Hand-over after the visit to the toy importer

They supply a large retail chain that reopens the price every year, and they want a foldable camera quadcopter for first-time pilots. It must go in a coat pocket and send 720p video to a phone by WiFi. The volume is 200,000 a year. The aim is 10 US dollars ex works with battery, without handset.

What they need:
- Folded, no more than 145 × 90 × 60 mm, to suit the shelf box. Open, no more than 300 mm wide over the rotor tips.
- No more than 120 g ready to fly.
- One 3.7 V lithium cell, 12 W in hover, 7 minutes in the air.
- Full thrust of at least 1.3 times the weight at 3.7 V, or beginners can't climb out of trouble.
- The camera is set by hand, from level to at least 35° down.
- If a rotor is blocked, all motors stop within half a second.
- It should survive a 1 m fall onto a wooden floor. A broken blade or arm must be replaceable with a small cross-head screwdriver.
- Use is indoors and outdoors in dry, calm weather, 0 to 40 °C.

What it must fit:
- The battery comes out for charging, by an ordinary micro-USB lead. It must not go in upside down.
- They already stock clip-on rotor guards. Each grips a round tip of 20.6 mm diameter and 8 mm height, centred on the rotor. Two 1 mm pins enter from below, 9.1 mm from the rotor's axis and 30° to each side of the arm's line.

On our side: we mould plastics and assemble small electronics by hand. The toolroom wants moulds that open straight, with two side pins at most. The line has screwdrivers and simple fixtures, so nothing should need adjusting after closing.

The handset is a separate job.

---

## What 12 W and 120 g allow

I budget 96 g. Adding up the pieces and leads gives an estimate nearer 105 g, so I use 105 g for loads.

- Hover: 1.03 N / 4 = 0.26 N per rotor.
- Full cell: a rotor takes up to 4.6 mN m against 2.5 in hover. Thrust follows torque, so 0.257 × 4.6 / 2.5 = 0.474 N.
- Arm hinge: 0.474 N × 69 mm = 33 N mm.
- Hard landing: three times the weight on one leg, about 3 N.

A 500 mAh cell holds 1.85 Wh. At 12.4 W, 7 minutes uses 78 % of it.

## Large rotors, small motors

| Option | Result |
|---|---|
| 55 mm rotors, direct drive | Ideal power goes as 1/diameter: 6.5 W at the rotors becomes 12.8 W, over the limit before any motor loss |
| 108 mm rotors, direct drive | 2.5 mN m / 0.7 mN m per A = 3.6 A; 3.6² × 0.6 ohm = 7.8 W of heat in each small can |
| Brushless motors | A three-phase driver for each motor, where a brushed one needs a transistor and a diode; against the price aim |
| **108 mm rotors, brushed motors, 5 : 1** | About 0.96 A and 0.55 W of heat in each winding |

The chosen drive needs 7.4 W at the motor shafts, about 2.2 W in the windings, 1.4 W for motor friction, 1.1 W for video and 0.3 W for flight board and lamps: 12.4 W. To hover on 12 W the aircraft must come down to 102 g before release, where the shafts need 7.4 × (102 / 105)^1.5 = 7.1 W and the windings 2.1 W. Transistor, diode and lead losses come on top; they have to be worked out and call for a deeper cut. Which mouldings can lose 3 g or more has to be worked out, and it may cost strength in a fall.

At 3.7 V a motor draws 1.35 A, of which about 0.15 A is its own friction. 0.7 × 1.2 × 5 × 0.88 = 3.7 mN m at the rotor, or 1.48 times the hover torque.

## Folding four rotors into 60 mm of height

| Option | Folded size |
|---|---|
| Arms in one plane, end to end | 2 × 84.3 = 169 mm long |
| Arms in one plane, side by side | 36 + 2 × (12.4 + 22) = 105 mm wide |
| Two layers, motors upright | Can and shaft 25, floor 1, rotor 8: two layers are 68 mm high |
| **Two layers, motors lying in the arms** | 128 × 78 × 51 mm |

The rear arms fold forward first, and the front arms fold aft above them. A rear propeller tops out at 25.0 mm over the ground, under a deck at 26.3 mm. The hinges lie 3.5 mm beside the arms' centre lines so that the arms fold flat on the body. This makes left and right arms different, at the cost of more moulds.

Open, the rear rotors stand 162 mm apart: 162 + 108 = 270 mm over the tips.

## Turning the drive through a right angle

The motor is 7 mm across and 20 mm long. Its 10-tooth nylon pinion drives a 50-tooth acetal crown wheel, module 0.3. The 2 mm class rotor shaft runs in two flanged bronze bushes.

The wheel is pressed on a knurl against a feeler, which leaves 0.08 mm of end float. No other size sets the float, so nothing needs adjusting later. Thrust lifts the wheel toward the pinion. With the rotor down the contact ratio falls from 1.35 to 1.13, which is thin; moulding tolerances have yet to be counted in.

Blades swing on posts 6.5 mm from the shaft. Spin throws them out, and they fold back along the arm for packing.

## Hinges that stay open in flight

Each arm turns on two 5.8 mm journals in 5.92 mm bores, trapped between the shells. The journals are 10 mm apart, so 33 N mm puts 3.3 N on each. A hard landing governs: 3 N × 67 mm = 200 N mm, or 20 N on each; neck and bearings must be calculated for it. The play lets the arm tilt about 0.6°.

A finger of the upper shell stays bent 0.3 mm behind a lobe on the arm and holds it on its stop. I estimate 20 mN m before the arm leaves the stop, against a rotor reaction of 4.6 mN m. Both need testing.

The 3.8 mm bore of the journal passes the motor's plug, whose section is 3.45 mm across its corners.

## Landing, looking and charging

Two folding legs carry the front pods. The rear pods sit 1 mm off the ground, so the belly serves as the tail support.

The camera turns on 3.6 mm trunnions. An O-ring of 1 mm cord in a 0.8 mm gap at each side gives the friction. Its housing splits through the trunnions, so both halves leave the mould without side pins.

The battery slides in from the tail. Its charging socket is in its front end, so it can only be reached with the battery out. Chamfered lower edges match keys in the mouth, which stop it if it is upside down.

## Materials and processes at 200,000 a year

| Pieces | Material, process | What it asks of the shape |
|---|---|---|
| Shells, belly cover, arms, covers, legs, button, hubs, clamp plates, camera and battery cases | ABS, injection moulded | Walls of about 1 mm, draft, straight draw; one side pin in the upper shell for the tail lamp's hole, and one in each front cover for the leg's screw |
| Nose bar | Smoked PC, moulded | Two side pins for the lenses |
| Blades | PP, moulded | Tough when struck; trailing edge 0.3 mm |
| Pinion; crown wheel | PA6; acetal, moulded | Teeth draw along the axis |
| Rotor shaft | Steel C10C, cold headed, then ground | Hexagon on top, knurl below |
| Battery contacts | Phosphor bronze, stamped, gold plated | Two leaves on one foot |
| Flight and charging boards | FR4 | Flat outlines |
| Barometer and lens pads | Foam, die cut | Plain outlines |

Bought parts are motors, bushes, cell, camera and WiFi modules, O-rings, lamps, switch, sockets, plugs and 37 screws. All but the four M1.6 propeller screws form their own thread in ABS, so there are no inserts.

## Leads and the blocked rotor

Two 0.8 mm leads run from each motor along the arm and up through the hinge. They leave the upper bearing by a slot and lie in a clip while the shell is closed. A loop in the camera's flat cable takes up its tilt.

On a full cell, a stalled winding would take 4.2 / 0.6 = 7 A. Each motor therefore has its own shunt. The controller holds it to 2 A and stops all four after 0.3 s at that limit. Below 2 × 0.6 = 1.2 V a blocked motor never reaches 2 A, so the limit must fall with the duty.

If the firmware hangs, nothing holds that limit, and a blocked motor can take 7 A, which is 29 W of heat in an ABS arm. The controller's built-in watchdog must therefore run from its own clock, start with the power and be reset only by the loop that reads the shunts; it isn't in the model's circuit yet. When that loop has stopped for 0.1 s, the watchdog restarts the controller. Its pins let go of the gates, and resistors turn off all four motor transistors until the pilot starts them again. At worst a blocked rotor is off after 0.3 + 0.1 = 0.4 s. The other rotors then coast; if their run-down takes the total past 0.5 s, the 0.3 s must be shortened. A hang in flight drops the aircraft.

## Assembly and repair

1. Screw the flight board into the lower shell; add the camera, then the belly cover with the WiFi board.
2. Lower the finished arms into their bearings; fit the nose lamps and plug in.
3. Add nose bar and button, plug in the tail lamp, lower the upper shell on two taper pins and drive eight screws from below.
4. Fit the propellers, then the battery.

A blade is freed by one screw. An arm comes out after the eight shell screws and two plugs, the tail lamp's and its own. Its motor is glued in, so the two are replaced together.

## Check against the brief

| Target | Verdict |
|---|---|
| 200,000 a year | Moulding and stamping suit it; cavities and assembly hours are still to be planned |
| Folded 145 × 90 × 60 mm | Met: 128 × 78 × 51 mm; to be tried in a coat pocket |
| Open 300 mm wide | Met: 270 mm |
| 120 g | Met on estimate, 96 to 105 g; to be weighed |
| One 3.7 V cell | Met |
| 12 W, 7 minutes | 12 W missed: 12.4 W at 105 g; 7 minutes by calculation; to be tested |
| Thrust 1.3 times weight | About 1.48, good to a tenth; to be tested |
| 720p video by WiFi | Bought modules rated for it; link to be tested |
| Camera level to 35° down | Met: 0 to 40° |
| Blocked rotor, 0.5 s | Not shown: power off set to 0.3 s in firmware, 0.4 s at worst if it hangs and the watchdog acts, plus run-down; all to be tested |
| 1 m fall | To be tested |
| Repair by screwdriver | Met |
| Dry use, 0 to 40 °C | Pods and vents are open, so no rain; heat and cold to be tested |
| Micro-USB, battery one way up | Met: 1.6 mm keys stop it upside down |
| Stocked guards | Hole places as given. Seat not shown to fit: it spans only 104°, and the screw ears reach 11.1 mm from the axis, past its 10.3 mm; a sample guard must show whether they have to move. Its 1 mm pins enter 1 mm holes, so the fit is to be tested |
| Two side pins at most | Met in each mould: the nose bar has two, the upper shell and each front cover one |
| No adjustment after closing | Met for gears, hinges and leads |
| 10 dollars | Not costed. Brushed motors, one cell, a hand-set camera and self-threading screws serve it |

A weak spot I accept: a battery that stands 8 mm out of the tail to be gripped.

Still open: the guards' seat, the gear mesh with the rotor down, motors that only pulling the battery isolates, and the drop if the firmware hangs in flight. The buyer must be asked about the last two; a no calls for a battery switch and a controller that can restart in flight.

A miss I don't accept: hover takes 12.4 W, over the limit of 12 W. The model doesn't have the cut to 102 g or less yet: it still shows the 105 g aircraft.

design.py (build123d, millimetres) builds the pieces and their assembly, and ends with product, the parts list, where each made piece names the folder of its shop programs. Part 1 of 3:

FILE: design.py
"""Folding camera quadcopter. The nose points to -y;"left" is the aircraft's own left, +x."""

import functools
import math

from build123d import *


WALL = 1.0
DRAFT = 1.0
RIB = 1.0
PLAY = 0.2  # between moulded pieces that run or slide
STOP_GAP = 0.04
LEAD_IN = 0.5  # chamfer where two pieces must find each other

# Thread-forming screws and their bosses
SCREW_D, SCREW_HEAD, SCREW_HEAD_H = 1.4, 2.7, 1.16
PILOT, CLEAR, SINK = 1.1, 1.6, 3.1
BOSS, SINK_BOSS = 3.2, 4.9

# Upper shell: half outlines run from the nose to the tail
ROOF, FLANK = 1.2, 1.1
CROWN_R = 52
SPINE = [(-66, 33.8), (-51, 41.4), (-36, 45.5), (-21, 46.5), (-4, 45.9), (16, 43.1), (38, 38.3), (60, 34.6)]  # y, z
EDGE_R = 0.9
SEAM, SEAM_NOSE, SEAM_REAR = 27.5, 33.6, 15.6
NOSE_Y, STEP_Y, TAIL_Y = -50.5, 31.5, 57.5
HULL = [(0, -61.2), (14.3, -60.4), (24.1, -50.7), (25.6, -24.3), (18.3, -19.5), (17.8, 37), (10, 41)]
TAIL = [(16.2, 33), (13.7, TAIL_Y)]
TAIL_LEAN, TAIL_END_LEAN, TAIL_STEP = 15, 4, 0.5
LUG = [(17, 32.6), (23.6, 36.5), (23.6, 50.5), (19.5, 54.6)]
LUG_TOP, LUG_SLOPE = 20.6, 14
HUMP_SEAM = [(18.6, -19.6), (13.1, -36.3)]
GROOVE_W, GROOVE_DEPTH = 0.6, 0.25
ARROW_Y, ARROW_PITCH, ARROW_W, ARROW_L = -10.2, 4, 3.3, 2.9
SHELL_SCREWS = [(21, -43), (15.8, -13), (15.7, 23)]  # the first two back the front arms' stops
LUG_SCREW = (17.2, 51.2)
TAIL_LAMP_Z = 27
DOWEL, DOWEL_D, DOWEL_H = (15.1, 14), 2.2, 5.5  # two taper pins enter first and hold the shells together until they are screwed
RAIL_X, RAIL_Y = 8.6, 29  # the roof of the battery's bay, from the bridge to the mouth

# Power button and its switch
BUTTON_Y, BUTTON_D, BUTTON_TOP = -26.4, 9.4, 46.2  # its crown lies under the roof's, so that nothing flat can press it
COLLAR_Z, BUTTON_FLANGE, BUTTON_STEM = 43.6, 11, 5.5
FLANGE_Z = COLLAR_Z - 0.6  # the gap keeps the shell from holding the switch down
SWITCH_W, SWITCH_H, SWITCH_BODY, SWITCH_PLUNGER, SWITCH_TRAVEL = 6, 9.5, 3.5, 3.5, 0.25

# Nose bar and lamps
BAR_FOOT = [(0, -61.3), (14.5, -60.7), (15.4, -59.2), (22.4, -58.2), (24.1, -50.8)]
BAR_TOP = [(0, -60.8), (14, -60.1), (14.8, -59), (20, -55.6), (23.5, -50.8)]
BAR_WALL = 1.1
LOUVRES, LOUVRE_STEP, LOUVRE_PITCH = 4, 0.35, 1.2
BAR_PEG = (8, -55.5)
LAMP = (18.2, -50.2, 30.2)  # back of the flange
LAMP_D, LAMP_FLANGE, LAMP_L, LAMP_LEGS = 3, 3.8, 5.2, 4
LENS_Y, LENS_D, LENS_DEPTH, LENS_R, LENS_FRAME = -58.5, 4.2, 0.7, 3, 5.6  # a domed lens, sunk in a square frame before each lamp

# Lower shell
DECK, LUG_WALL = 1.2, 1.1
DECK_NOSE = [(0, -62.2), (14.2, -61.6), (17, -58.3), (21.8, -57.5)]
TUB_W, CHIN_Y, CHIN_Z = 13.9, -57.2, 19.3
FLOOR_Z, FLOOR_Y = 4.7, -32
FLOOR_TOP = FLOOR_Z + WALL
CHIN_SLOPE = [(-55, CHIN_Z), (-51, 15.3)]
GUIDE_Y = [-6, 10, 32.5, 51]
BRIDGE_Y, BRIDGE_L = 23.5, 6
GUIDE_RAMP, GUIDE_H = 3, 4.5  # each guide slopes out to the wall, so that the battery can't stub on it
CATCH_ROOT, CATCH_Y, CATCH_W, CATCH_BARB, CATCH_L = 42.5, 53.2, 13, 1.2, 3.8
CATCH_HOLD, CATCH_LEAD = 50, 25  # the slopes of its barb
FLAT_CABLE_NOTCH = (8, 6)  # width, depth
LEAD_WINDOW = (7.5, -17.8, 8, 4)  # x, y, width, length
LEAD_CLIPS, CLIP_GAP, CLIP_H = {"front": (14.8, -34.8, 52), "rear": (14.75, 30.2, 90)}, 1.5, 4.5  # x, y, heading; they pinch each motor's two leads

# Belly cover
BELLY_Y0, BELLY_Y1, BELLY_W, BELLY_SLOPE = -33, 41, 13.3, 7
BELLY_SCREWS = [(9, -23.5), (8, 35)]
CHEEK_SCREW, CHEEK_BOSS_H = (10.3, -35.8), 4.5  # ties each of the camera's lower bearings to the lower shell
BELLY_SEAT = 2.3
VENT_ROWS, VENT_PITCH = 5, 5

# Camera
CAMERA = (0, -45.5, 15.3)
CAMERA_R, CAMERA_LONG, CAMERA_HALF = 10.5, 12.8, 10.2  # an ellipsoid with flat ends
CAMERA_TILT, CAMERA_DOWN = 15, 40
CAMERA_WALL = 1.15
TRUNNION_D, TRUNNION_END, CHEEK_X = 3.6, 12.4, 11
BEZEL_D, PINHOLE_D = 11, 4
MODULE_W, MODULE_T, MODULE_Z, BARREL_D, BARREL_L = 8, 2.4, 2.2, 6, 4
MODULE_FIT = 0.06  # between the module's square and the two fences that keep it upright
LENS_PAD, LENS_PAD_SQUEEZE = (6, 5, 1.5), 0.5
CAMERA_SCREW_X = 6.7
FIN_R, FIN_W, FIN_T = 15.45, 4, 2.2  # the camera's stop
RING_BORE, RING_CORD = 3.5, 1

# Arms: the origin is on the rotor's axis at the foot of the pod, +X points outward
ARM_L, ARM_OFFSET = 69, 3.5  # the hinge lies beside the centre line, so that the arm folds flat on the body
FRONT = dict(hinge=(20.5, -27.5), sweep=-35, fold=123.6, relief=1, z=26.6, rise=0, hand=1, exit=232, blades=134, park=0, packed=(90, 90), spin=-1)
REAR = dict(hinge=(18.5, 41.5), sweep=22, fold=-107, relief=0, z=1, rise=4.5, hand=-1, exit=252, blades=8, park=-14, packed=(78.3, 113), spin=1)
ROOT_HALF, TIP_HALF, TIP_H = 6.2, 5.3, 11.2
NECK_L, CREASE_L, KNEE_L, FLAT_L = 12.5, 15.5, 17, 13.5
REAR_RAMP = 5.5  # the rear arms rise from the neck in a longer facet
NECK_LOW, NECK_HIGH, KNEE_LOW, CREASE_HIGH = 1.5, 9.3, -1.3, 12
DRUM_R, DRUM_WALL = 5, 1.5
JOURNAL_D, JOURNAL_L, JOURNAL_BORE, SOCKET_D = 5.8, 2.2, 3.8, 8  # the motor's plug passes through the bore
HINGE_BORE = JOURNAL_D + 0.12  # a close fit, so that the rotor doesn't tilt under thrust
LEAD_SLOT = 2.2  # in the upper bearing, toward "exit": to one side of the arm's line, along which the journal presses
FINGER_W, FINGER_T, FINGER_TAPER, FINGER_TIP = 7, 1, 2.5, 0.4  # thickness at the tip, degrees by which it grows, height of the tip over the drum's foot
RIDGE_R, RIDGE_H, RIDGE_LAND = 5.05, 0.7, 0.4  # the V on the finger, as moulded
DETENT_PRELOAD, DETENT, DETENT_HOLD, LOBE_H = 0.3, 0.55, 50, 1.6  # bend of the finger at the open stop, further bend over the lobe, slope of its flank
POD_R, CROWN_OUT, CROWN_IN, POD_H, POD_SPLIT, SPLIT_X = 9.1, 8.1, 6.8, 16, 6.5, -2.4
GEAR_ROOM, GEAR_FLOOR = 7.95, 1.8
SPOKES, SPOKE_Z = 6, (10.7, 13.5)
TUBE_D, TUBE_Z = 5.6, (6.4, 13.7)
EAR_Y, EAR_D = 9.3, 3.4
EAR_SEAT, EAR_PILOT = 1.3, 3.3  # a screw in each ear
GUARD_HOLE, GUARD_R, GUARD_ANGLE = 1, 9.1, 30
BAND_R, BAND_H, BAND_ANGLE = 10.3, 8, 52
VENT_X, VENT_STEP, VENT_Y, VENT_SIZE = -11.4, 4.3, 2.1, (2.8, 1.5)
ARM_SCREW, ARM_SEAT = (-48, -2), 2.4
SADDLES, SADDLE_WRAP, SADDLE_NIP = (-13.55, -29.5), 1.2, 0.02  # they reach past the can's middle
GLUE_W, GLUE_GAP = 2.4, 0.1  # the bed between the saddles on which the can is glued against turning

# Legs
LEG_X, LEG_LEAN, LEG_T = 2, 10, 2.8
LEG_TOP_W, LEG_FOOT_W = 7.4, 6.8
LEG_PIVOT = (-2.5, -1.9)  # inboard of the foot's middle: the leg stands past centre, and weight presses it on its stop
LEG_FOLD = 94.2
FORK_R, FORK_THIN, FORK_THICK = 1.9, 1.3, 3.4
LEG_SLOT = (-27.8, -1.3)
JAW_X, JAW_Z, JAW_SLIT = (-6.5, 6), -2.8, 1  # the thin cheek runs on as a springy jaw, whose nose clicks into the open leg
JAW_NOSE, JAW_NOSE_L, JAW_NOSE_Z = 0.35, 1.6, (-1.1, -1.5, -1.9)  # its root, and the two edges of its crest

# Drive. The arm is too shallow for a standing motor: it lies under the vents and turns a crown wheel
MOTOR_D, MOTOR_L, MOTOR_SHAFT, MOTOR_E, MOTOR_NOSE = 7, 20, 1, 5, 2.5
MOTOR_X, MOTOR_Z = -11, 6.5
MODULE, PINION_TEETH, WHEEL_TEETH, PRESSURE, FACE = 0.3, 10, 50, 25, 1.5
SHIFT, BACKLASH, PINION_ADDENDUM, WHEEL_ADDENDUM, TIP_CLEAR = 0.25, 0.1, 0.33, 0.24, 0.1  # contact ratio 1.35, and 1.13 with the rotor down
RATIO = WHEEL_TEETH / PINION_TEETH
PITCH_R = MODULE * WHEEL_TEETH / 2
PINION_HUB = (3.8, 7.9, 10.3)  # diameter, from and to, measured from the rotor's axis
BUSH_BORE, BUSH_OD, BUSH_L, BUSH_FLANGE, BUSH_T = 2, 3.5, 2.5, 4.5, 0.5
OIL_FILM, END_FLOAT = 0.02, 0.06  # as in flight: thrust lifts the wheel's hub against the lower bush
WHEEL_WEB, WHEEL_HUB = (3.6, 4.5), (4, 2.2, TUBE_Z[0] - BUSH_T - OIL_FILM)
SEAT_TOP = WHEEL_HUB[2] + 0.3  # the wheel is pressed on against a feeler under the hexagon, short of this shoulder: no other size sets the float
SHAFT_D, SEAT_D, HEX_AF, HEX_Z = 1.97, 1.7, 3.2, (TUBE_Z[1] + BUSH_T + END_FLOAT, 18.9)
PROP_SCREW_D, PROP_SCREW_L, PROP_TAP, PROP_DRILL, TAP_DRILL = 1.6, 6, 3.1, 3.8, 1.25

# Propeller
HUB_L, HUB_W, HUB_Z = 19.6, 6.6, (15.4, 18.2, 19.9)
CLAMP_Z, CLAMP_SEAT = (22.1, 24), 22.4
PIVOT_X, PIVOT_D, PIVOT_TOP = 6.5, 2.4, 23.1
BLADE_Z, EYE_D, EYE_T = 21, 6.4, 2
BLADE_ROOT, BLADE_STEP = 8.5, 4.55
BLADE = [  # at even steps from root to tip: leading edge y and z, trailing edge y and z, thickness, camber
    (2.1, 0, -2.1, 0, 1.7, 0), (4.7, 0.5, -3.2, -2, 1.4, 0.3), (6.5, 0.6, -5.3, -4.5, 1.1, 0.6), (6.7, 0.5, -6, -5.2, 1, 0.7),
    (6.3, 0.4, -5.7, -4.9, 1, 0.7), (5.8, 0.25, -5.3, -4.5, 1, 0.6), (5.3, 0.1, -4.9, -4.1, 0.95, 0.55), (4.8, -0.05, -4.5, -3.7, 0.95, 0.5),
    (4.3, -0.2, -4.1, -3.3, 0.9, 0.45), (3.8, -0.35, -3.7, -2.9, 0.9, 0.4), (3.3, -0.5, -3.3, -2.5, 0.9, 0.3)]
AEROFOIL = [(0.03, 0.65), (0.12, 0.95), (0.4, 1), (0.75, 0.92), (0.9, 0.8)]  # part of the chord, part of the thickness; the nose is round
TRAILING_EDGE = 0.3
SHANK_L, SHANK_W = 7.5, 4.6
CONING = 1  # degrees: the tips droop at rest and must still pass over the rear arms
BLADE_SWING = 117

# Battery
CASE_W, CASE_WALL, CASE_Y, CASE_Z = 21, 0.9, (-14, 65.5), (5.8, 14.4, 15.4)
CASE_NOSE, CASE_NOSE_L, LID_BEVEL = 1.1, 2.4, 0.6  # the nose tapers on all sides
CASE_KEY, KEY_L = 1.6, 7  # the lower edges are chamfered and the bay's corners filled to match: upside down it stops at the mouth
GRIP_W, GRIP_T, GRIP_H = 14, 1.2, 1.6
CELL_W, CELL_L, CELL_T, CELL_Y = 18, 50, 7, 1.7  # over its tape it has 0.6 to swell in
CHARGER_W, CHARGER_Y, CHARGER_T = 18.4, (-12.8, 0.2), 0.8
CHARGE_LAMP_Y, CHARGE_WINDOW = -5.6, (1.8, 3.4)
USB_W, USB_H, USB_L, USB_OUT = 7.5, 2.5, 5, 0.7  # micro-USB B socket
CELL_PAD_Y = -2.5
CONTACT_X, CONTACT_Y, CONTACT_W, CONTACT_T = 5, 3, 4.6, 0.3
CONTACT_FOOT, CONTACT_TAB, CONTACT_HOLE, CONTACT_PITCH = 2.6, 0.8, 1.3, 3.5  # the foot lies on the board, and a tab at each end stands in a hole
CONTACT_LEAF_W, CONTACT_R, CONTACT_SLOPE, CONTACT_TOE = 1.5, 0.6, 30, 1.2
CONTACT_FREE = 5.5  # degrees by which the leaves are bent further than they sit: 1.6 N on each pad
CONTACT_SLOT = (6.4, 9)  # width and length in the lid

# Boards
BOARD_W, BOARD_Y, BOARD_Z, BOARD_T, BOARD_HOLE = 24, (-30.5, 27), 21.5, 1, 1.6
BOARD_TOP, BOARD_R = BOARD_Z + BOARD_T, 1
BOARD_SCREWS = [(-8.6, -26.8), (8.6, -26.8), (0, BRIDGE_Y)]
BOARD_NOTCH = (-13.6, 6.4, 2.6)  # y, length, depth: the video lead's plug passes it
MOTOR_SOCKETS = {"front": (7.8, -21.2, 0), "rear": (7.8, 21.9, 180)}  # x, y, turn
LAMP_SOCKET, VIDEO_SOCKET, TAIL_SOCKET = (0, -19), (4.4, -12.6), (0, 17.4)
EZ_W, EZ_Y, EZ_H, EZ_PITCH, EZ_FLOOR = 4.2, (-2.5, 2), 1.4, 1.2, 0.25  # Molex Pico-EZmate; the plug is pressed in from above
EZ_PLUG, EZ_LIP = (3.2, 3.6, 1.3), 0.4
SH_DEPTH, SH_H, SH_PLUG_H, SH_OFFSET = 2.9, 4.25, 6.3, 0.45  # JST SH, 1 mm pitch
PLUG_GRIP = 0.03
AERIAL, AERIAL_HOLE = (-9.5, 13), 0.6
BAROMETER, PAD_W, PAD_H, PAD_T, PAD_NOTCH = (-8.4, -2.2), 5.6, 4, 4, (2.6, 1)
VIDEO_W, VIDEO_Y, VIDEO_Z, VIDEO_T = 20, (-19, 13), 1.5, 0.8
LEAD_D, THIN_LEAD_D = 0.8, 0.6

ON_FLOOR = (Align.CENTER, Align.CENTER, Align.MIN)
HANGING = (Align.CENTER, Align.CENTER, Align.MAX)


def tan(degrees):
    return math.tan(math.radians(degrees))


def polar(radius, degrees):
    return radius * math.cos(math.radians(degrees)), radius * math.sin(math.radians(degrees))


def whole(half):
    """A half outline with its mirror image, anticlockwise."""
    return [*half, *((-x, y) for x, y in reversed(half) if x)]


def both_sides(*spots):
    return [(side * x, *rest) for x, *rest in spots for side in (1, -1)]


def rectangle(x0, x1, y0, y1):
    return [(x0, y0), (x1, y0), (x1, y1), (x0, y1)]


def inset(outline, by):
    """The outline with each side moved inward; by is one distance, or one for each side."""
    by = by if isinstance(by, list) else [by] * len(outline)
    sides = list(zip(outline, outline[1:] + outline[:1]))
    turn = math.copysign(1, sum(a[0] * b[1] - b[0] * a[1] for a, b in sides))
    lines = []
    for (a, b), step in zip(sides, by):
        nx, ny = turn * (a[1] - b[1]) / math.dist(a, b), turn * (b[0] - a[0]) / math.dist(a, b)
        lines.append((nx, ny, nx * a[0] + ny * a[1] + step))
    return [((c * e - b * f) / (a * e - b * d), (a * f - c * d) / (a * e - b * d)) for (a, b, c), (d, e, f) in zip(lines[-1:] + lines[:-1], lines)]


def drafted(outline, z0, z1, lean=DRAFT, by=0, at=None):
    """A prism that narrows from z0 toward z1. It has the outline, moved in by `by`, at height `at` (z0 if left out)."""
    leans = lean if isinstance(lean, list) else [lean] * len(outline)
    way, at = math.copysign(1, z1 - z0), z0 if at is None else at
    rims = [[Vector(x, y, z) for x, y in inset(outline, [by + way * (z - at) * tan(a) for a in leans])] for z in (z0, z1)]
    sides = [(rims[0][k - 1], rims[0][k], rims[1][k], rims[1][k - 1]) for k in range(len(outline))]
    return Solid(Shell([Face(Wire.make_polygon(corners)) for corners in rims + sides])).fix()


def post(x, y, z0, z1, d, lean=DRAFT):
    """A round boss or cored hole, d across at z0, that narrows toward z1."""
    seat, length = Plane((x, y, z0), x_dir=(0.6, 0.8, 0), z_dir=(0, 0, z1 - z0)), abs(z1 - z0)
    return Solid.make_cone(d / 2, d / 2 - length * tan(lean), length, seat) if lean else Solid.make_cylinder(d / 2, length, seat)


def funnel(x, y, z, d, way, size=LEAD_IN):
    """The lead-in at the mouth, at z, of a bore that runs up (way 1) or down (-1)."""
    return post(x, y, z - way * 0.05, z + way * (size + 0.1), d + 2 * (size + 0.05), 45)


def pointed(x, y, z0, z1, d, size=LEAD_IN):
    """A pin, d across at z0, with a lead-in at z1."""
    with BuildPart() as pin:
        add(post(x, y, z0, z1, d, 0.55))
        chamfer(pin.edges().filter_by(GeomType.CIRCLE).sort_by(Axis.Z)[-1 if z1 > z0 else 0], size)
    return pin.part


def across_x(profile, x0=-60, x1=60):
    """A side profile (y, z), drawn through from x0 to x1."""
    return Solid.extrude(Face(Wire.make_polygon([(x0, y, z) for y, z in profile])), (x1 - x0, 0, 0))


def across_y(profile, y0=-60, y1=60):
    """A profile (x, z), drawn through from y0 to y1."""
    return Solid.extrude(Face(Wire.make_polygon([(x, y0, z) for x, z in profile])), (0, y1 - y0, 0))


def pair(shape):
    return [shape, shape.mirror(Plane.YZ)]


def arm_place(arm, side):
    """Where the arm of that side (1 left, -1 right) stands when it is open."""
    x, y = arm["hinge"]
    return Pos(side * x, y, arm["z"]) * Rot(0, 0, 90 - side * (90 - arm["sweep"])) * Pos(ARM_L, -side * arm["hand"] * ARM_OFFSET)


def neck_levels(arm):
    return arm["z"] + arm["rise"] + NECK_LOW, arm["z"] + arm["rise"] + NECK_HIGH


# ---------------------------------------------------------------- body

@functools.cache
def under_roof(down=0):
    """All that lies under the crowned roof, lowered by `down`."""
    half = 30
    drop = CROWN_R - math.sqrt(CROWN_R ** 2 - half ** 2)
    sections = []
    for y, z in SPINE:
        left, right = (-half, y, z - down - drop), (half, y, z - down - drop)
        skirt = Wire.make_polygon([right, (half, y, -5), (-half, y, -5), left], close=False)
        sections.append(Wire([Edge.make_three_point_arc(left, (0, y, z - down), right), *skirt.edges()]))
    return Solid.make_loft(sections)


@functools.cache
def hull(by=0):
    """The upper shell's outer body, moved in by `by`: shoulders and hump, tail, and the lugs of the rear hinges."""
    low = SEAM_REAR - 3 - by
    lug_x = LUG[1][0]
    walls = [(drafted(whole(HULL), low, 50, by=by * FLANK, at=SEAM), 0), (drafted(whole(TAIL), low, 41, [TAIL_LEAN, TAIL_END_LEAN, TAIL_LEAN, DRAFT], by * FLANK, SEAM_REAR), TAIL_STEP)]
    with BuildPart() as body:
        for prism, step in walls:
            with BuildPart() as roofed:
                add(prism)
                add(under_roof(by * ROOF + step), mode=Mode.INTERSECT)
                if not by:
                    fillet(roofed.faces().filter_by(GeomType.BSPLINE)[0].edges(), EDGE_R)
        eaves = LUG_TOP - by * FLANK
        gable = across_y(whole([(lug_x + 2, 0), (lug_x + 2, eaves - 2 * tan(LUG_SLOPE)), (0, eaves + lug_x * tan(LUG_SLOPE))]))
        add(drafted(whole(LUG), low, 30, by=by * FLANK, at=SEAM_REAR) & gable)
    return body.part


def below_seam():
    """What lies under the upper shell's rim: it steps up over the nose bar and down to the rear hinges."""
    return across_x([(-120, -40), (120, -40), (120, SEAM_REAR), (STEP_Y + 0.6, SEAM_REAR), (STEP_Y, SEAM), (NOSE_Y + 0.2, SEAM), (NOSE_Y - 0.1, SEAM_NOSE), (-120, SEAM_NOSE)])


def root_flank():
    """The outer flank of an arm's root, from the drum to the beam, about the hinge."""
    return (-1.5, -4.3), (NECK_L - 0.1, -ARM_OFFSET - ROOT_HALF)


def about_hinge(arm, point, angle):
    """A point of a left arm's root, with the arm at that angle."""
    v = Vector(point[0], arm["hand"] * point[1]).rotate(Axis.Z, angle)
    return arm["hinge"][0] + v.X, arm["hinge"][1] + v.Y


def hinge_window(arm, z0, z1, at):
    """The room that a left arm's root sweeps. Its jambs are the stops, but a folded front arm lies on the hump with its pod first."""
    turned = functools.partial(about_hinge, arm)
    heel, corner = root_flank()
    beyond = [h + 1.3 * (c - h) for h, c in zip(heel, corner)]
    inner, shut = ROOT_HALF - ARM_OFFSET, arm["sweep"] + arm["fold"] + arm["relief"]
    outline = [turned(heel, arm["sweep"]), turned(beyond, arm["sweep"]), turned((22, 0), (arm["sweep"] + shut) / 2), turned((17, inner), shut), turned((0, inner), shut)]
    return drafted(outline, z0, z1, by=-STOP_GAP, at=at) + post(*arm["hinge"], z0, z1, 2 * (RIDGE_R + DETENT_PRELOAD + DETENT) + 0.9)


def front_window():
    return hinge_window(FRONT, SEAM - 1, neck_levels(FRONT)[1] + 0.3, FRONT["z"])


def front_jambs():
    """A wall behind the open arm's flank ties its stop to the hinge, and a pad backs the hump where the folded arm lies"""
    heel, corner = root_flank()
    near, far = ([h + part * (c - h) for h, c in zip(heel, corner)] for part in (0.28, 1))
    outline = [about_hinge(FRONT, (s, w + by), FRONT["sweep"]) for (s, w), by in ((near, 0.3), (far, 0.3), (far, -1.3), (near, -1.3))]
    (x, y), (_, boss_y) = HULL[4], SHELL_SCREWS[1]
    return [drafted(plan, SEAM + 0.1, 48, -0.55) - front_window() for plan in (outline, rectangle(x - 1.7, x - 0.6, y - 1.5, boss_y + 3))]


def rear_window():
    """With it goes the gap in the tub's wall through which the detent finger hangs."""
    low, (x, y) = neck_levels(REAR)[0], REAR["hinge"]
    gap = drafted(rectangle(11.2, x, y - FINGER_W / 2 - 1.2, y + FINGER_W / 2 + 1.2), SEAM_REAR + 1, low - 0.3)
    return hinge_window(REAR, SEAM_REAR + 1, low - 0.3, low) + gap


def finger(arm):
    """The springy finger that a lobe of the arm's drum clicks past. It thickens toward the roof, where its ridge runs out."""
    (x, y), tip = arm["hinge"], neck_levels(arm)[0] + FINGER_TIP
    face, flank = RIDGE_R + RIDGE_H, RIDGE_LAND / 2 + RIDGE_H / tan(DETENT_HOLD)
    with BuildPart() as spring:
        add(drafted(rectangle(x - face - FINGER_T, x - face, y - FINGER_W / 2, y + FINGER_W / 2), 48, tip, [0.55, FINGER_TAPER, 0.55, 0.55], at=tip))
        add(drafted([(x - RIDGE_R, y - RIDGE_LAND / 2), (x - RIDGE_R, y + RIDGE_LAND / 2), (x - face, y + flank), (x - face, y - flank)], 48, tip, 0.55, at=tip))
        add(across_y([(x - RIDGE_R + 0.2, tip + LEAD_IN + 0.2), (x - RIDGE_R + 0.2, tip - 0.1), (x - RIDGE_R - LEAD_IN - 0.1, tip - 0.1)]), mode=Mode.SUBTRACT)
    return spring.part


def hinge_socket(arm):
    """The upper bearing of a hinge, tied to the shell's walls, with a flared slot for the motor leads."""
    (x, y), z = arm["hinge"], neck_levels(arm)[1] + PLAY
    slot = across_x(whole([(LEAD_SLOT / 2 + LEAD_IN + 1, z - 1), (LEAD_SLOT / 2, z + LEAD_IN), (LEAD_SLOT / 2 - 0.25, 49)]), 0, 6)
    with BuildPart() as socket:
        add(post(x, y, z, 48, SOCKET_D, -0.55))
        for turn in (0, 57) if arm is FRONT else (0,):
            add(Pos(x, y) * Rot(0, 0, turn) * drafted(rectangle(0, 7, -2.6, 2.6), z + 0.2, 48, -DRAFT))
        add([post(x, y, z - 1, 49, HINGE_BORE + 0.04, 0.55), funnel(x, y, z, HINGE_BORE, 1, 0.4)], mode=Mode.SUBTRACT)
        add(Pos(x, y) * Rot(0, 0, arm["exit"]) * slot, mode=Mode.SUBTRACT)
    return socket.part


def tail_lamp_y():
    """The rib that the lamp's flange lies on; its dome is flush with the tail."""
    return TAIL_Y - (TAIL_LAMP_Z - SEAM_REAR) * tan(TAIL_END_LEAN) - (LAMP_L - 1)


def tail_lamp_hole(out=6):
    return Solid.make_cylinder(LAMP_D / 2 + 0.03, out + 0.3, Plane((0, tail_lamp_y() - 0.3, TAIL_LAMP_Z), z_dir=(0, 1, 0)))


def mouth_roof():
    """The lead-in on the tail's rim, over the battery."""
    half = CASE_W / 2 + PLAY + LEAD_IN
    return across_x([(TAIL_Y - 0.9, SEAM_REAR - 0.1), (TAIL_Y - 0.05, SEAM_REAR + LEAD_IN), (120, SEAM_REAR + LEAD_IN), (120, SEAM_REAR - 0.1)], -half, half)


def make_upper_shell():
    with BuildPart() as inside:
        for x, y in SHELL_SCREWS:
            add(post(x, y, SEAM, 48, BOSS, -0.55))
            add(drafted(rectangle(x, x + 6, y - 1.3, y + 1.3), SEAM + 0.1, 48, -0.55))
        add(front_jambs())
        add(post(*LUG_SCREW, SEAM_REAR, 30, BOSS, -0.55))
        add(pointed(*BAR_PEG, 44, SEAM_NOSE - BAR_WALL - 0.4, 1.8, 0.4))
        add(post(*DOWEL, SEAM + 0.1, 48, DOWEL_D + 2 * RIB, -0.55))
        add(drafted(rectangle(DOWEL[0], DOWEL[0] + 6, DOWEL[1] - 1.6, DOWEL[1] + 1.6), SEAM + 0.2, 48, -0.55))
        add(drafted(rectangle(RAIL_X - FLANK / 2, RAIL_X + FLANK / 2, RAIL_Y, TAIL_Y), SEAM_REAR, 48, -0.55))
        for arm in (FRONT, REAR):
            add(hinge_socket(arm))
            add(finger(arm))
        mirror(about=Plane.YZ)
        face = CAMERA[1] + FIN_T / 2 + STOP_GAP  # a T-shaped rib stops the camera when it is level
        add(drafted(whole([(2.5, face), (2.5, face + RIB), (RIB / 2, face + RIB), (RIB / 2, face + 4.5)]), CAMERA[2] + FIN_R - 2, 48, -0.55))
        add(drafted(rectangle(-3, 3, tail_lamp_y(), tail_lamp_y() + DECK), TAIL_LAMP_Z - 3, 48, -0.55, at=TAIL_LAMP_Z + LAMP_FLANGE / 2))
        add(post(0, BUTTON_Y, COLLAR_Z, 48, BUTTON_D + 2.4, -DRAFT))
        add(hull(WALL / 2) + drafted(rectangle(-20, 20, STEP_Y, TAIL_Y - 5), SEAM_REAR - 1, 0), mode=Mode.INTERSECT)

    with BuildPart() as seams:
        line = [*HUMP_SEAM, *((-x, y) for x, y in reversed(HUMP_SEAM))]
        add(drafted(line + [(-HUMP_SEAM[0][0], -10), (HUMP_SEAM[0][0], -10)], 35, 50, 0, -GROOVE_W / 2))
        add(drafted(line + [(-HUMP_SEAM[0][0], -10), (HUMP_SEAM[0][0], -10)], 34, 51, 0, GROOVE_W / 2), mode=Mode.SUBTRACT)
        add(drafted(rectangle(-30, 30, HUMP_SEAM[0][1] - 0.3, 0), 33, 52, 0), mode=Mode.SUBTRACT)
        add(under_roof(GROOVE_DEPTH), mode=Mode.SUBTRACT)

    with BuildPart() as shell:
        add(hull())
        add(hull(WALL), mode=Mode.SUBTRACT)
        add(below_seam(), mode=Mode.SUBTRACT)
        add(pair(front_window()), mode=Mode.SUBTRACT)
        add(inside.part)
        add(seams.part, mode=Mode.SUBTRACT)
        add([post(0, BUTTON_Y, COLLAR_Z - 1, 48, BUTTON_D + 0.4, 0.55), funnel(0, BUTTON_Y, COLLAR_Z, BUTTON_D + 0.4, 1, 0.3), mouth_roof()], mode=Mode.SUBTRACT)
        for x, y in both_sides(DOWEL):
            add([post(x, y, SEAM, SEAM + 2 * DOWEL_H + 1, DOWEL_D - 0.03, 0.55), funnel(x, y, SEAM + 0.1, DOWEL_D, 1, 0.4)], mode=Mode.SUBTRACT)
        with BuildSketch(Plane.XY.offset(42)):  # three arrow windows over the status lamp
            with Locations(*[(0, ARROW_Y + k * ARROW_PITCH) for k in range(3)]):
                Polygon((-ARROW_W / 2, 0), (ARROW_W / 2, 0), (0.3, ARROW_L), (-0.3, ARROW_L), align=None)
        extrude(amount=6, mode=Mode.SUBTRACT)
        add([post(x, y, SEAM - 0.1, SEAM + 5.5, PILOT + 0.05, 0.55) for x, y in both_sides(*SHELL_SCREWS)], mode=Mode.SUBTRACT)
        add([post(x, y, SEAM_REAR - 0.1, SEAM_REAR + 4.5, PILOT + 0.05, 0.55) for x, y in both_sides(LUG_SCREW)], mode=Mode.SUBTRACT)
        add(tail_lamp_hole(), mode=Mode.SUBTRACT)
    return shell.part


def tub(by=0, top=SEAM):
    outline = whole([(TUB_W - 1.5, CHIN_Y), (TUB_W, CHIN_Y + 1.5), (TUB_W, TAIL_Y + 0.2)])
    return drafted(outline, top, FLOOR_Z + by, by=by, at=SEAM)


def lug_pan(by=0, top=SEAM_REAR):
    """The lower half of the rear hinges' lugs; its floor carries the drums."""
    floor = FLOOR_Z + by / LUG_WALL * (neck_levels(REAR)[0] - 0.3 - FLOOR_Z)
    return drafted([(10, LUG[0][1]), *LUG, (10, LUG[-1][1])], top, floor, by=by, at=SEAM_REAR)


def chin_opening():
    return across_x([(-70, CHIN_Z), *CHIN_SLOPE, (FLOOR_Y - 0.6, CAMERA[2]), (FLOOR_Y, FLOOR_Z), (FLOOR_Y, -5), (-70, -5)])


def above_tail():
    return across_x([(STEP_Y - 0.2, SEAM + 2), (STEP_Y + 0.5, SEAM_REAR), (70, SEAM_REAR), (70, SEAM + 2)])


def trunnion_bore():
    return Solid.make_cylinder((TRUNNION_D + PLAY) / 2, 2 * TRUNNION_END + 0.3, Plane(Vector(CAMERA) - (TRUNNION_END + 0.15, 0, 0), z_dir=(1, 0, 0)))


def flared(y0, y1, flare, length):
    """The plan of the battery's way from y0 to y1, which opens by `flare` a side over the last `length`."""
    half = CASE_W / 2 + PLAY
    return whole([(half, y0), (half, y1 - length), (half + flare, y1)])


def battery_way():
    return drafted(flared(TAIL_Y - 3, TAIL_Y + 0.3, LEAD_IN + 0.3, LEAD_IN + 0.3), FLOOR_TOP, SEAM_REAR + 1, -DRAFT)


def under_bridge():
    """The tunnel under the bridge, ramped at its top and sides; the mould reaches it through the floor."""
    front, back = BRIDGE_Y - BRIDGE_L / 2 - 0.1, BRIDGE_Y + BRIDGE_L / 2 + 0.1
    roof = across_x([(0, 0), (40, 0), (40, SEAM_REAR + LEAD_IN), (back, SEAM_REAR + LEAD_IN), (back - 1.6, SEAM_REAR), (0, SEAM_REAR)])
    return drafted(flared(front, back, 1.4, GUIDE_RAMP), FLOOR_Z - 1, SEAM_REAR + 1, [DRAFT, DRAFT, 3, DRAFT, DRAFT, 3], at=SEAM_REAR) & roof


def lead_clip(x, y, heading):
    """Two prongs that hold a motor's leads in line with the slot of the upper bearing while the shell is closed."""
    prong = drafted(rectangle(-0.6, 0.6, CLIP_GAP / 2, CLIP_GAP / 2 + RIB), SEAM - 0.2, SEAM + CLIP_H, 0.55, at=SEAM + CLIP_H / 2)
    return [Pos(x, y) * Rot(0, 0, heading + turn) * prong for turn in (0, 180)]


def lug_sinks():
    return pair(post(*LUG_SCREW, SEAM_REAR - DECK, FLOOR_Z - 1, SINK, -0.55))


def make_lower_shell():
    deck_z, guide_x = SEAM - DECK, CASE_W / 2 + PLAY
    with BuildPart() as inside:
        for y in GUIDE_Y:  # guide the battery; the front ones also carry the flight board
            if y < BRIDGE_Y:
                add(drafted(rectangle(guide_x + 0.3, 15, y - RIB / 2, y + RIB / 2), FLOOR_Z, BOARD_Z, 0.55, at=BOARD_Z))
            ramp = [(guide_x + 0.05, y - RIB / 2 - 0.1), (15, y - RIB / 2 - 0.1), (15, y + 2 * GUIDE_RAMP), (guide_x + 0.05, y + RIB / 4)]
            add(drafted(ramp, FLOOR_Z, FLOOR_TOP + GUIDE_H, 0.55, at=SEAM_REAR))
        add(drafted(rectangle(CHEEK_X, 15, CAMERA[1] - 3.5, CAMERA[1] + 3.5), CAMERA[2], CAMERA[2] + 3))
        add(drafted(rectangle(CHEEK_SCREW[0], 15, CHEEK_SCREW[1] - BOSS / 2 + 0.1, CHEEK_SCREW[1] + BOSS / 2 - 0.1), CAMERA[2], CAMERA[2] + CHEEK_BOSS_H - 0.2))
        add(post(*CHEEK_SCREW, CAMERA[2], CAMERA[2] + CHEEK_BOSS_H, BOSS + 0.2))
        add(post(*CHEEK_SCREW, CAMERA[2] - 0.1, CAMERA[2] + CHEEK_BOSS_H + 0.1, PILOT, 0), mode=Mode.SUBTRACT)
        mirror(about=Plane.YZ)
        add(drafted(rectangle(-15, 15, BRIDGE_Y - BRIDGE_L / 2, BRIDGE_Y + BRIDGE_L / 2), FLOOR_Z, SEAM_REAR + WALL, at=SEAM_REAR))
        add(drafted(rectangle(-4, 4, CASE_Y[0] - 1.2 - STOP_GAP, CASE_Y[0] - STOP_GAP), FLOOR_TOP - 0.2, FLOOR_TOP + 4))
        add(tub(WALL / 2), mode=Mode.INTERSECT)

    with BuildPart() as shell:
        add(tub())
        add(pair(lug_pan()))
        with BuildSketch(Plane.XY.offset(deck_z)):
            Polygon(*whole([*DECK_NOSE, *HULL[2:5], (HULL[5][0] + 0.05, STEP_Y + 1)]), align=None)
        extrude(amount=DECK)
        add(pair(drafted(rectangle(12.9, 17.7, STEP_Y - 0.9, STEP_Y + 1.5), deck_z + 0.5, SEAM_REAR - 2.5, [DRAFT, 7, DRAFT, DRAFT])))  # gussets close the step
        add(tub(WALL, SEAM + 1), mode=Mode.SUBTRACT)
        add(pair(lug_pan(LUG_WALL, SEAM_REAR + 1) - drafted(rectangle(0, TUB_W - 0.1, 0, TAIL_Y), FLOOR_Z, SEAM, 0.55, at=SEAM_REAR)), mode=Mode.SUBTRACT)
        add(inside.part)
        add([above_tail(), chin_opening(), battery_way(), under_bridge(), trunnion_bore()], mode=Mode.SUBTRACT)

        # the keys in the corners of the battery's mouth
        key = [(guide_x - CASE_KEY + 0.1, FLOOR_TOP), (guide_x - CASE_KEY + 0.1, FLOOR_TOP - 0.2), (13, FLOOR_TOP - 0.2), (13, FLOOR_TOP + CASE_KEY), (guide_x + 0.1, FLOOR_TOP + CASE_KEY)]
        add(pair(across_y(key, TAIL_Y - KEY_L, TAIL_Y - 0.7)))

        # hinges
        add([post(x, y, SEAM_REAR, FLOOR_Z + 1, SINK_BOSS, -0.55) for x, y in both_sides(LUG_SCREW)])
        add(pair(rear_window()), mode=Mode.SUBTRACT)
        for arm, seat in ((FRONT, deck_z), (REAR, FLOOR_Z)):
            top = neck_levels(arm)[0] - 0.05
            add([post(x, y, seat + 0.5, top, SOCKET_D) for x, y in both_sides(arm["hinge"])])
            for x, y in both_sides(arm["hinge"]):
                add([post(x, y, seat - 1, top + 1, HINGE_BORE, 0), funnel(x, y, top, HINGE_BORE, -1, 0.3)], mode=Mode.SUBTRACT)
        add([half for clip in LEAD_CLIPS.values() for prong in lead_clip(*clip) for half in pair(prong)])

        # dowels and lips that locate the upper shell and the nose bar, and the lamps' cradles
        add(pair(pointed(*DOWEL, SEAM, SEAM + DOWEL_H, DOWEL_D, 0.6)))
        add(pair(drafted(rectangle(15.7, 16.8, -8, 10), SEAM - 0.2, SEAM + 1.2, [DRAFT, 15, DRAFT, DRAFT], at=SEAM)))
        add(drafted(rectangle(-12, 12, -59.4, -58.4), SEAM - 0.2, SEAM + 1.2))
        add(pair(drafted(rectangle(LAMP[0] - 2.4, LAMP[0] + 2.4, LAMP[1] - 3, LAMP[1] - 1), SEAM - 0.2, LAMP[2], 0)))
        with Locations(*both_sides(LAMP)):
            Cylinder(LAMP_D / 2 + 0.02, 7, rotation=(90, 0, 0), mode=Mode.SUBTRACT)

        # bosses and screw holes
        for x, y in BOARD_SCREWS:
            add(post(x, y, BOARD_Z, SEAM_REAR + 0.5 if y == BRIDGE_Y else FLOOR_Z + 0.5, BOSS, -0.55))
            add(post(x, y, BOARD_Z + 0.1, BOARD_Z - 4.5, PILOT, 0), mode=Mode.SUBTRACT)
        for x, y in both_sides(*BELLY_SCREWS):
            add(post(x, y, BELLY_SEAT, FLOOR_Z + 0.5, BOSS, -DRAFT))
            add(post(x, y, BELLY_SEAT - 0.1, FLOOR_TOP + 0.1, PILOT, 0), mode=Mode.SUBTRACT)
        add([post(x, y, deck_z - 0.1, SEAM + 0.1, CLEAR, 0) for x, y in both_sides(*SHELL_SCREWS)], mode=Mode.SUBTRACT)
        add([*lug_sinks(), *pair(post(*LUG_SCREW, SEAM_REAR - 2, SEAM_REAR + 1, CLEAR, 0))], mode=Mode.SUBTRACT)

        # the ways of the video lead and the flat cable, and the springy tongue that clicks into the battery
        with BuildSketch(Plane.XY.offset(FLOOR_Z - 0.1)):
            with Locations(LEAD_WINDOW[:2]):
                RectangleRounded(*LEAD_WINDOW[2:], 1)
            with Locations(*both_sides((CATCH_W / 2 + 0.6, CATCH_ROOT + 10))):
                SlotOverall(20, 1.2, rotation=90)
            with Locations((0, CATCH_Y + CATCH_L)):
                Rectangle(CATCH_W + 1, 5, align=(Align.CENTER, Align.MIN))
            with Locations((0, FLOOR_Y)):
                RectangleRounded(FLAT_CABLE_NOTCH[0], 2 * FLAT_CABLE_NOTCH[1], 1)
        extrude(amount=WALL + 0.2, mode=Mode.SUBTRACT)
        add(across_x([(TAIL_Y - 0.7, FLOOR_TOP + 0.01), (TAIL_Y, FLOOR_TOP - 0.45), (TAIL_Y + 1, FLOOR_TOP - 0.45), (TAIL_Y + 1, FLOOR_TOP + 0.01)], -guide_x - LEAD_IN, guide_x + LEAD_IN), mode=Mode.SUBTRACT)
        crest = FLOOR_TOP + CATCH_BARB
        add(across_x([(CATCH_Y, FLOOR_TOP), (CATCH_Y, FLOOR_Z), (CATCH_Y + CATCH_L, FLOOR_Z), (CATCH_Y + CATCH_L, FLOOR_TOP), (CATCH_Y + CATCH_L - CATCH_BARB / tan(CATCH_LEAD), crest), (CATCH_Y + CATCH_BARB / tan(CATCH_HOLD), crest)], -2, 2))
    return shell.part


def belly_tray(by=0, top=FLOOR_Z):
    outline = rectangle(-BELLY_W, BELLY_W, BELLY_Y0, BELLY_Y1)
    front = math.degrees(math.atan2(BELLY_SLOPE, FLOOR_Z))
    return drafted(inset(outline, [by / math.cos(math.radians(front)), by, by, by]), top, by, [front, 6, 6, 6], at=FLOOR_Z)


def belly_sinks():
    return [post(x, y, -0.1, BELLY_SEAT - WALL, SINK, 0) for x, y in both_sides(*BELLY_SCREWS)] + pair(post(*CHEEK_SCREW, CAMERA[2] - DECK, 0, SINK, -0.55))


def make_belly_cover():
    """Shuts the video board in; its two cheeks are the lower bearings of the camera, each screwed up to the lower shell."""
    cheek = [(CHIN_SLOPE[1][0], CAMERA[2]), (CHIN_SLOPE[1][0] + 2.6, 12), (BELLY_Y0 + 1.5, 3), (FLOOR_Y + 2, 3), (FLOOR_Y + 2, FLOOR_Z), (FLOOR_Y - 0.1, FLOOR_Z), (FLOOR_Y - 0.7, CAMERA[2])]
    cheek_section = [(CHEEK_X - 0.2, 2), (BELLY_W - 0.2, 2), (BELLY_W + 0.35, 16), (CHEEK_X + 0.01, 16)]
    with BuildPart() as cover:
        add(belly_tray())
        add(belly_tray(WALL, FLOOR_Z + 1), mode=Mode.SUBTRACT)
        add(pair(across_x(cheek) & across_y(cheek_section)))
        add(pair(across_x(cheek) & post(*CHEEK_SCREW, CAMERA[2] + 1, 2, SINK_BOSS, -0.55)))
        add(pair(post(*CHEEK_SCREW, CAMERA[2] - 2, CAMERA[2] + 1, CLEAR, 0)), mode=Mode.SUBTRACT)
        add(trunnion_bore(), mode=Mode.SUBTRACT)
        for x, y in both_sides(*BELLY_SCREWS):
            add(post(x, y, 0.5, BELLY_SEAT, SINK_BOSS))
            add(post(x, y, 0, BELLY_SEAT + 0.1, CLEAR, 0), mode=Mode.SUBTRACT)
        add(belly_sinks(), mode=Mode.SUBTRACT)
        with BuildSketch(Plane.XY.offset(WALL)):  # rails for the video board
            with Locations(*both_sides((VIDEO_W / 2 - 1.5, sum(VIDEO_Y) / 2))):
                Rectangle(2, VIDEO_Y[1] - VIDEO_Y[0] - 2)
        extrude(amount=VIDEO_Z - WALL)
        with BuildSketch():
            with GridLocations(0, VENT_PITCH, 1, VENT_ROWS):
                SlotOverall(12, 1.4)
        extrude(amount=WALL, mode=Mode.SUBTRACT)
    return cover.part


def bar_body(by=0, z0=SEAM, z1=SEAM_NOSE):
    """The nose bar's outer body, moved in by `by` and then open at the back."""
    def rim(z):
        t = (z - SEAM) / (SEAM_NOSE - SEAM)
        outline = whole([(a[0] + t * (b[0] - a[0]), a[1] + t * (b[1] - a[1])) for a, b in zip(BAR_FOOT, BAR_TOP)])
        back = len(BAR_FOOT) - 1
        steps = [(0.15 * t - 2 * by) if k == back else by for k in range(len(outline))]
        return Wire.make_polygon([(x, y, z) for x, y in inset(outline, steps)])

    return Solid.make_loft([rim(z0), rim(z1)], ruled=True)


def lens_recesses(out=2):
    """The round recess before each lamp, whose floor is the lens's dome."""
    x, _, z = LAMP
    floor = LENS_Y + LENS_DEPTH
    recess = Solid.make_cylinder(LENS_D / 2, LENS_DEPTH + out, Plane((x, floor, z), z_dir=(0, -1, 0)))
    return pair(recess - Pos(x, LENS_Y + 0.15 + LENS_R, z) * Solid.make_sphere(LENS_R))


def make_nose_bar():
    (_, nose), (half, corner) = BAR_FOOT[:2]
    with BuildPart() as bar:
        add(bar_body())
        for k in range(LOUVRES):  # the grille's louvres step forward
            out = (k + 1) * LOUVRE_STEP
            with BuildSketch(Plane.XY.offset(SEAM)):
                Polygon(*whole([(0, nose - out + 0.2), (half - 0.5, corner - out + 0.2), (half - 0.3, corner + 1)]), align=None)
            extrude(amount=(LOUVRES - k) * LOUVRE_PITCH, taper=DRAFT)
        add(pair(drafted(rectangle(LAMP[0] - LENS_FRAME / 2, LAMP[0] + LENS_FRAME / 2, LENS_Y, LAMP[1] - 3), SEAM, SEAM + LENS_FRAME, at=LAMP[2])))
        add(bar_body(BAR_WALL, SEAM - 1, SEAM_NOSE - BAR_WALL), mode=Mode.SUBTRACT)
        add(pair(drafted(rectangle(LAMP[0] - LENS_FRAME / 2 + 0.1, LAMP[0] + LENS_FRAME / 2 - 0.1, LENS_Y + 0.2, LENS_Y + LENS_DEPTH + BAR_WALL), SEAM + LENS_FRAME - 0.2, SEAM, 0.55, at=LAMP[2])))
        add(lens_recesses(), mode=Mode.SUBTRACT)
        with Locations(*both_sides((*BAR_PEG, SEAM_NOSE))):
            CounterSinkHole(0.9, 1.3, counter_sink_angle=90)
    return bar.part


def make_power_button():
    seat = BOARD_TOP + SWITCH_H
    with BuildPart() as button:
        with BuildSketch(Plane.XZ):
            with BuildLine():
                Polyline((BUTTON_D / 2 - 0.4, BUTTON_TOP - 0.35), (BUTTON_D / 2 - 0.05, BUTTON_TOP - 0.7), (BUTTON_D / 2, FLANGE_Z), (BUTTON_FLANGE / 2, FLANGE_Z), (BUTTON_FLANGE / 2, FLANGE_Z - WALL),
                         (BUTTON_D / 2 - 1, FLANGE_Z - WALL), (BUTTON_D / 2 - 1.05, BUTTON_TOP - 1.4), (0, BUTTON_TOP - 1.4), (0, BUTTON_TOP))
                RadiusArc((0, BUTTON_TOP), (BUTTON_D / 2 - 0.4, BUTTON_TOP - 0.35), 27)
            make_face()
        revolve(axis=Axis.Z)
        add(post(0, 0, seat - 2, BUTTON_TOP - 1.2, BUTTON_STEM, -0.55))
        add([post(0, 0, seat - 2.1, seat, SWITCH_PLUNGER + PLAY, 0), funnel(0, 0, seat - 2, SWITCH_PLUNGER + PLAY, 1, 0.3)], mode=Mode.SUBTRACT)
        add(post(0, 0, seat - 0.1, BUTTON_TOP - 1.4, 2.8, 0.55), mode=Mode.SUBTRACT)
    return button.part


# ---------------------------------------------------------------- camera: the lens looks along +Z, the trunnions lie along X

def camera_ball(by=0):
    with BuildPart() as ball:
        with BuildSketch():
            Ellipse(CAMERA_LONG - by, CAMERA_R - by)
            Rectangle(30, 15, align=(Align.CENTER, Align.MIN), mode=Mode.INTERSECT)
        revolve(axis=Axis.X)
        with BuildSketch(Plane.XZ):
            Polygon(*whole([(CAMERA_HALF - by - 0.2, -12), (CAMERA_HALF - by, 0), (CAMERA_HALF - by - 0.2, 12)]), align=None)
        extrude(amount=12, both=True, mode=Mode.INTERSECT)
    return ball.part


def camera_half(way):
    with BuildPart() as half:
        add(camera_ball())
        Cylinder(TRUNNION_D / 2, 2 * TRUNNION_END, rotation=(0, 90, 0))
        Box(FIN_W, FIN_R, FIN_T, align=(Align.CENTER, Align.MIN, Align.CENTER))
        add(camera_ball(CAMERA_WALL), mode=Mode.SUBTRACT)
        split(bisect_by=Plane.XY, keep=Keep.TOP if way > 0 else Keep.BOTTOM)
    return half.part


def make_camera_front():
    face = MODULE_Z + MODULE_T
    with BuildPart() as inside:
        add(post(0, 0, face, 11, BARREL_D + 2.1, -DRAFT))
        side = (MODULE_W + MODULE_FIT) / 2
        fence = [(side + 0.4, MODULE_Z), (side + RIB + 0.35, MODULE_Z), (side + RIB + 0.45, 11), (2, 11), (2, face), (side, face), (side, MODULE_Z + 0.4)]
        for turn in (0, 180):
            add(Rot(0, 0, turn) * (across_x(fence) & drafted(rectangle(-3.2, 3.2, 0, 9), MODULE_Z, 11, -DRAFT)))
        add(pair(post(CAMERA_SCREW_X, 0, 0, 11, BOSS, -DRAFT) + drafted(rectangle(CAMERA_SCREW_X, 11, -1.3, 1.3), 0, 11, -DRAFT)))
        add(camera_ball(WALL / 2), mode=Mode.INTERSECT)
    with BuildPart() as front:
        add(camera_half(1))
        add(inside.part)
        add(post(0, 0, CAMERA_R - 2.2, CAMERA_R - 0.7, BEZEL_D, 12))
        add(post(0, 0, CAMERA_R - 0.7, CAMERA_R + 1, BEZEL_D, 0), mode=Mode.SUBTRACT)
        add([post(0, 0, face - 0.1, face + BARREL_L + 0.1, BARREL_D + PLAY, 0.55), funnel(0, 0, face, BARREL_D + PLAY, 1, 0.3)], mode=Mode.SUBTRACT)
        add(post(0, 0, CAMERA_R - 0.6, face + BARREL_L, PINHOLE_D + 0.6, 15), mode=Mode.SUBTRACT)
        add([post(x, 0, -0.1, 4.5, PILOT, 0) for x in (CAMERA_SCREW_X, -CAMERA_SCREW_X)], mode=Mode.SUBTRACT)
    return front.part


def camera_sinks():
    return pair(post(CAMERA_SCREW_X, 0, -DECK, -11, SINK, -0.55))


def flat_cable_slot():
    return drafted(rectangle(-3, 3, -6.2, -4.4), -6, -11, -DRAFT)

def make_camera_back():
    """Its two ribs squeeze the foam pad that presses the lens module into the front half."""
    with BuildPart() as inside:
        add([drafted(rectangle(x - RIB / 2, x + RIB / 2, -3, 3), MODULE_Z - LENS_PAD[2] + LENS_PAD_SQUEEZE, -11, -0.55) for x in (-1.6, 1.6)])
        add(pair(post(CAMERA_SCREW_X, 0, 0, -11, SINK_BOSS, -0.55) + drafted(rectangle(CAMERA_SCREW_X, 11, -2.2, 2.2), 0, -11, -0.55)))
        add(camera_ball(WALL / 2), mode=Mode.INTERSECT)
    with BuildPart() as back:
        add(camera_half(-1))
        add(inside.part)
        add([*camera_sinks(), *pair(post(CAMERA_SCREW_X, 0, 0.1, -2, CLEAR, 0)), flat_cable_slot()], mode=Mode.SUBTRACT)
    return back.part


def make_lens_module():
    with BuildPart() as module:
        Box(MODULE_W, MODULE_W, MODULE_T, align=ON_FLOOR)
        Cylinder(BARREL_D / 2, MODULE_T + BARREL_L, align=ON_FLOOR)
        with Locations((0, 0, MODULE_T + BARREL_L)):
            CounterSinkHole(0.8, 1.5, 0.8, 130)
    return module.part


def make_lens_pad():
    with BuildPart() as pad:
        with BuildSketch():
            Rectangle(*LENS_PAD[:2])
        extrude(amount=LENS_PAD[2])
    return pad.part


def make_friction_ring():
    with BuildPart() as ring:
        Torus((RING_BORE + RING_CORD) / 2, RING_CORD / 2)
    return ring.part


# ---------------------------------------------------------------- arms, drawn with the hinge on their +Y side

def arm_underside(rise):
    """x and z of the corners of an arm's lower edge."""
    return [(-ARM_L - 40, rise + NECK_LOW), (NECK_L - ARM_L, rise + NECK_LOW), (KNEE_L - ARM_L, rise + KNEE_LOW), (-FLAT_L, 0), (50, 0)]


def underside_at(rise, x):
    (x0, z0), (x1, z1) = arm_underside(rise)[2:4]
    return z0 + (z1 - z0) * (x - x0) / (x1 - x0) if x < x1 else 0


def arm_seat(rise):
    """Where the bosses of housing and cover meet."""
    return underside_at(rise, ARM_SCREW[0]) + ARM_SEAT


def below_arm(rise, up, cup=False):
    """All that lies less than `up` over the arm's underside; with cup, also the outer half of the pod up to its seam."""
    line = [(x, z + up) for x, z in arm_underside(rise)]
    if cup:
        line[-1:] = [(SPLIT_X - 0.3, up), (SPLIT_X, POD_SPLIT), (50, POD_SPLIT)]
    return across_y([*line, (50, -40), (-ARM_L - 40, -40)])


def beam_outline():
    root = [*root_flank(), (ARM_L - 4, -ARM_OFFSET - TIP_HALF), (ARM_L - 4, TIP_HALF - ARM_OFFSET), (NECK_L - 1, ROOT_HALF - ARM_OFFSET), (-1.5, ROOT_HALF - ARM_OFFSET)]
    return [(s - ARM_L, w + ARM_OFFSET) for s, w in root]


@functools.cache
def arm_body(rise, by=0):
    """Beam, drum and pod as one body, moved in by `by`, running on under the arm's underside."""
    fall, crease = (rise + CREASE_HIGH - TIP_H) / (ARM_L - CREASE_L - POD_R), CREASE_L + REAR_RAMP * (rise == REAR["rise"]) - ARM_L
    top = [(-ARM_L - 9, rise + NECK_HIGH), (NECK_L - ARM_L, rise + NECK_HIGH), *((x, TIP_H - (x + POD_R) * fall) for x in (crease, 0)), (0, -9), (-ARM_L - 9, -9)]
    pod = [(0, -4), (POD_R + 0.07, -4), (POD_R - 0.19, TIP_H - 0.4), (CROWN_OUT, TIP_H + 0.6), (CROWN_OUT - 0.05, POD_H - 1.3), (CROWN_IN + 0.5, POD_H), (0, POD_H)]
    if by:
        pod = [(0, -4), (POD_R + 0.07 - by, -4), (POD_R - 0.19 - by, TIP_H - 0.4 - by / 2), (CROWN_OUT - 1.25 * by, TIP_H + 0.6 - by / 2), (0, TIP_H + 0.6 - by / 2)]
    with BuildPart() as body:
        outline = inset(beam_outline(), [0] * 5 + [2 * by])
        add(drafted(outline, -4, 20, by=by, at=rise))
        add(post(-ARM_L, ARM_OFFSET, rise - 9, 20, 2 * (DRUM_R - by * DRUM_WALL + 9 * tan(DRAFT))))
        add(across_y(inset(top, by)), mode=Mode.INTERSECT)
        if not by:
            chamfer([e for e in body.edges() if e.length > 30 and e.center().Z > TIP_H - 1], 0.4)
        with BuildSketch(Plane.XZ):
            Polygon(*pod, align=None)
        revolve(axis=Axis.Z)
    return body.part


def detent_lobes(arm):
    """Two lobes at the drum's foot. Behind the first the finger stays bent and presses the open arm on its stop; behind the second it
    keeps the arm folded; between them it is free."""
    crest, foot = RIDGE_R + DETENT_PRELOAD + DETENT, arm["rise"] + NECK_LOW + WALL
    lobes = []
    for angle, toward, preload in ((arm["sweep"], -1, DETENT_PRELOAD), (arm["sweep"] + arm["fold"], 1, -STOP_GAP)):
        flank = [(r, RIDGE_LAND / 2 + (r - RIDGE_R - preload) / tan(DETENT_HOLD)) for r in (DRUM_R - 0.6, crest - 0.1)]
        past = math.degrees(flank[1][1] / crest)
        outline = [*flank, polar(crest, past + 2), polar(crest - 0.03, past + 5), polar(DRUM_R - 0.4, past + 32)]
        lobes.append(Pos(-ARM_L, ARM_OFFSET) * Rot(0, 0, 180 - arm["hand"] * angle) * drafted([(u, toward * v) for u, v in outline], foot, foot + LOBE_H, 0.55))
    return lobes


def motor_room():
    return Solid.make_cylinder(MOTOR_D / 2 - SADDLE_NIP, MOTOR_L + 0.2, Plane((MOTOR_X + 0.1, 0, MOTOR_Z), z_dir=(-1, 0, 0)))


def handed(shape, hand):
    return shape if hand > 0 else shape.mirror(Plane.XZ)
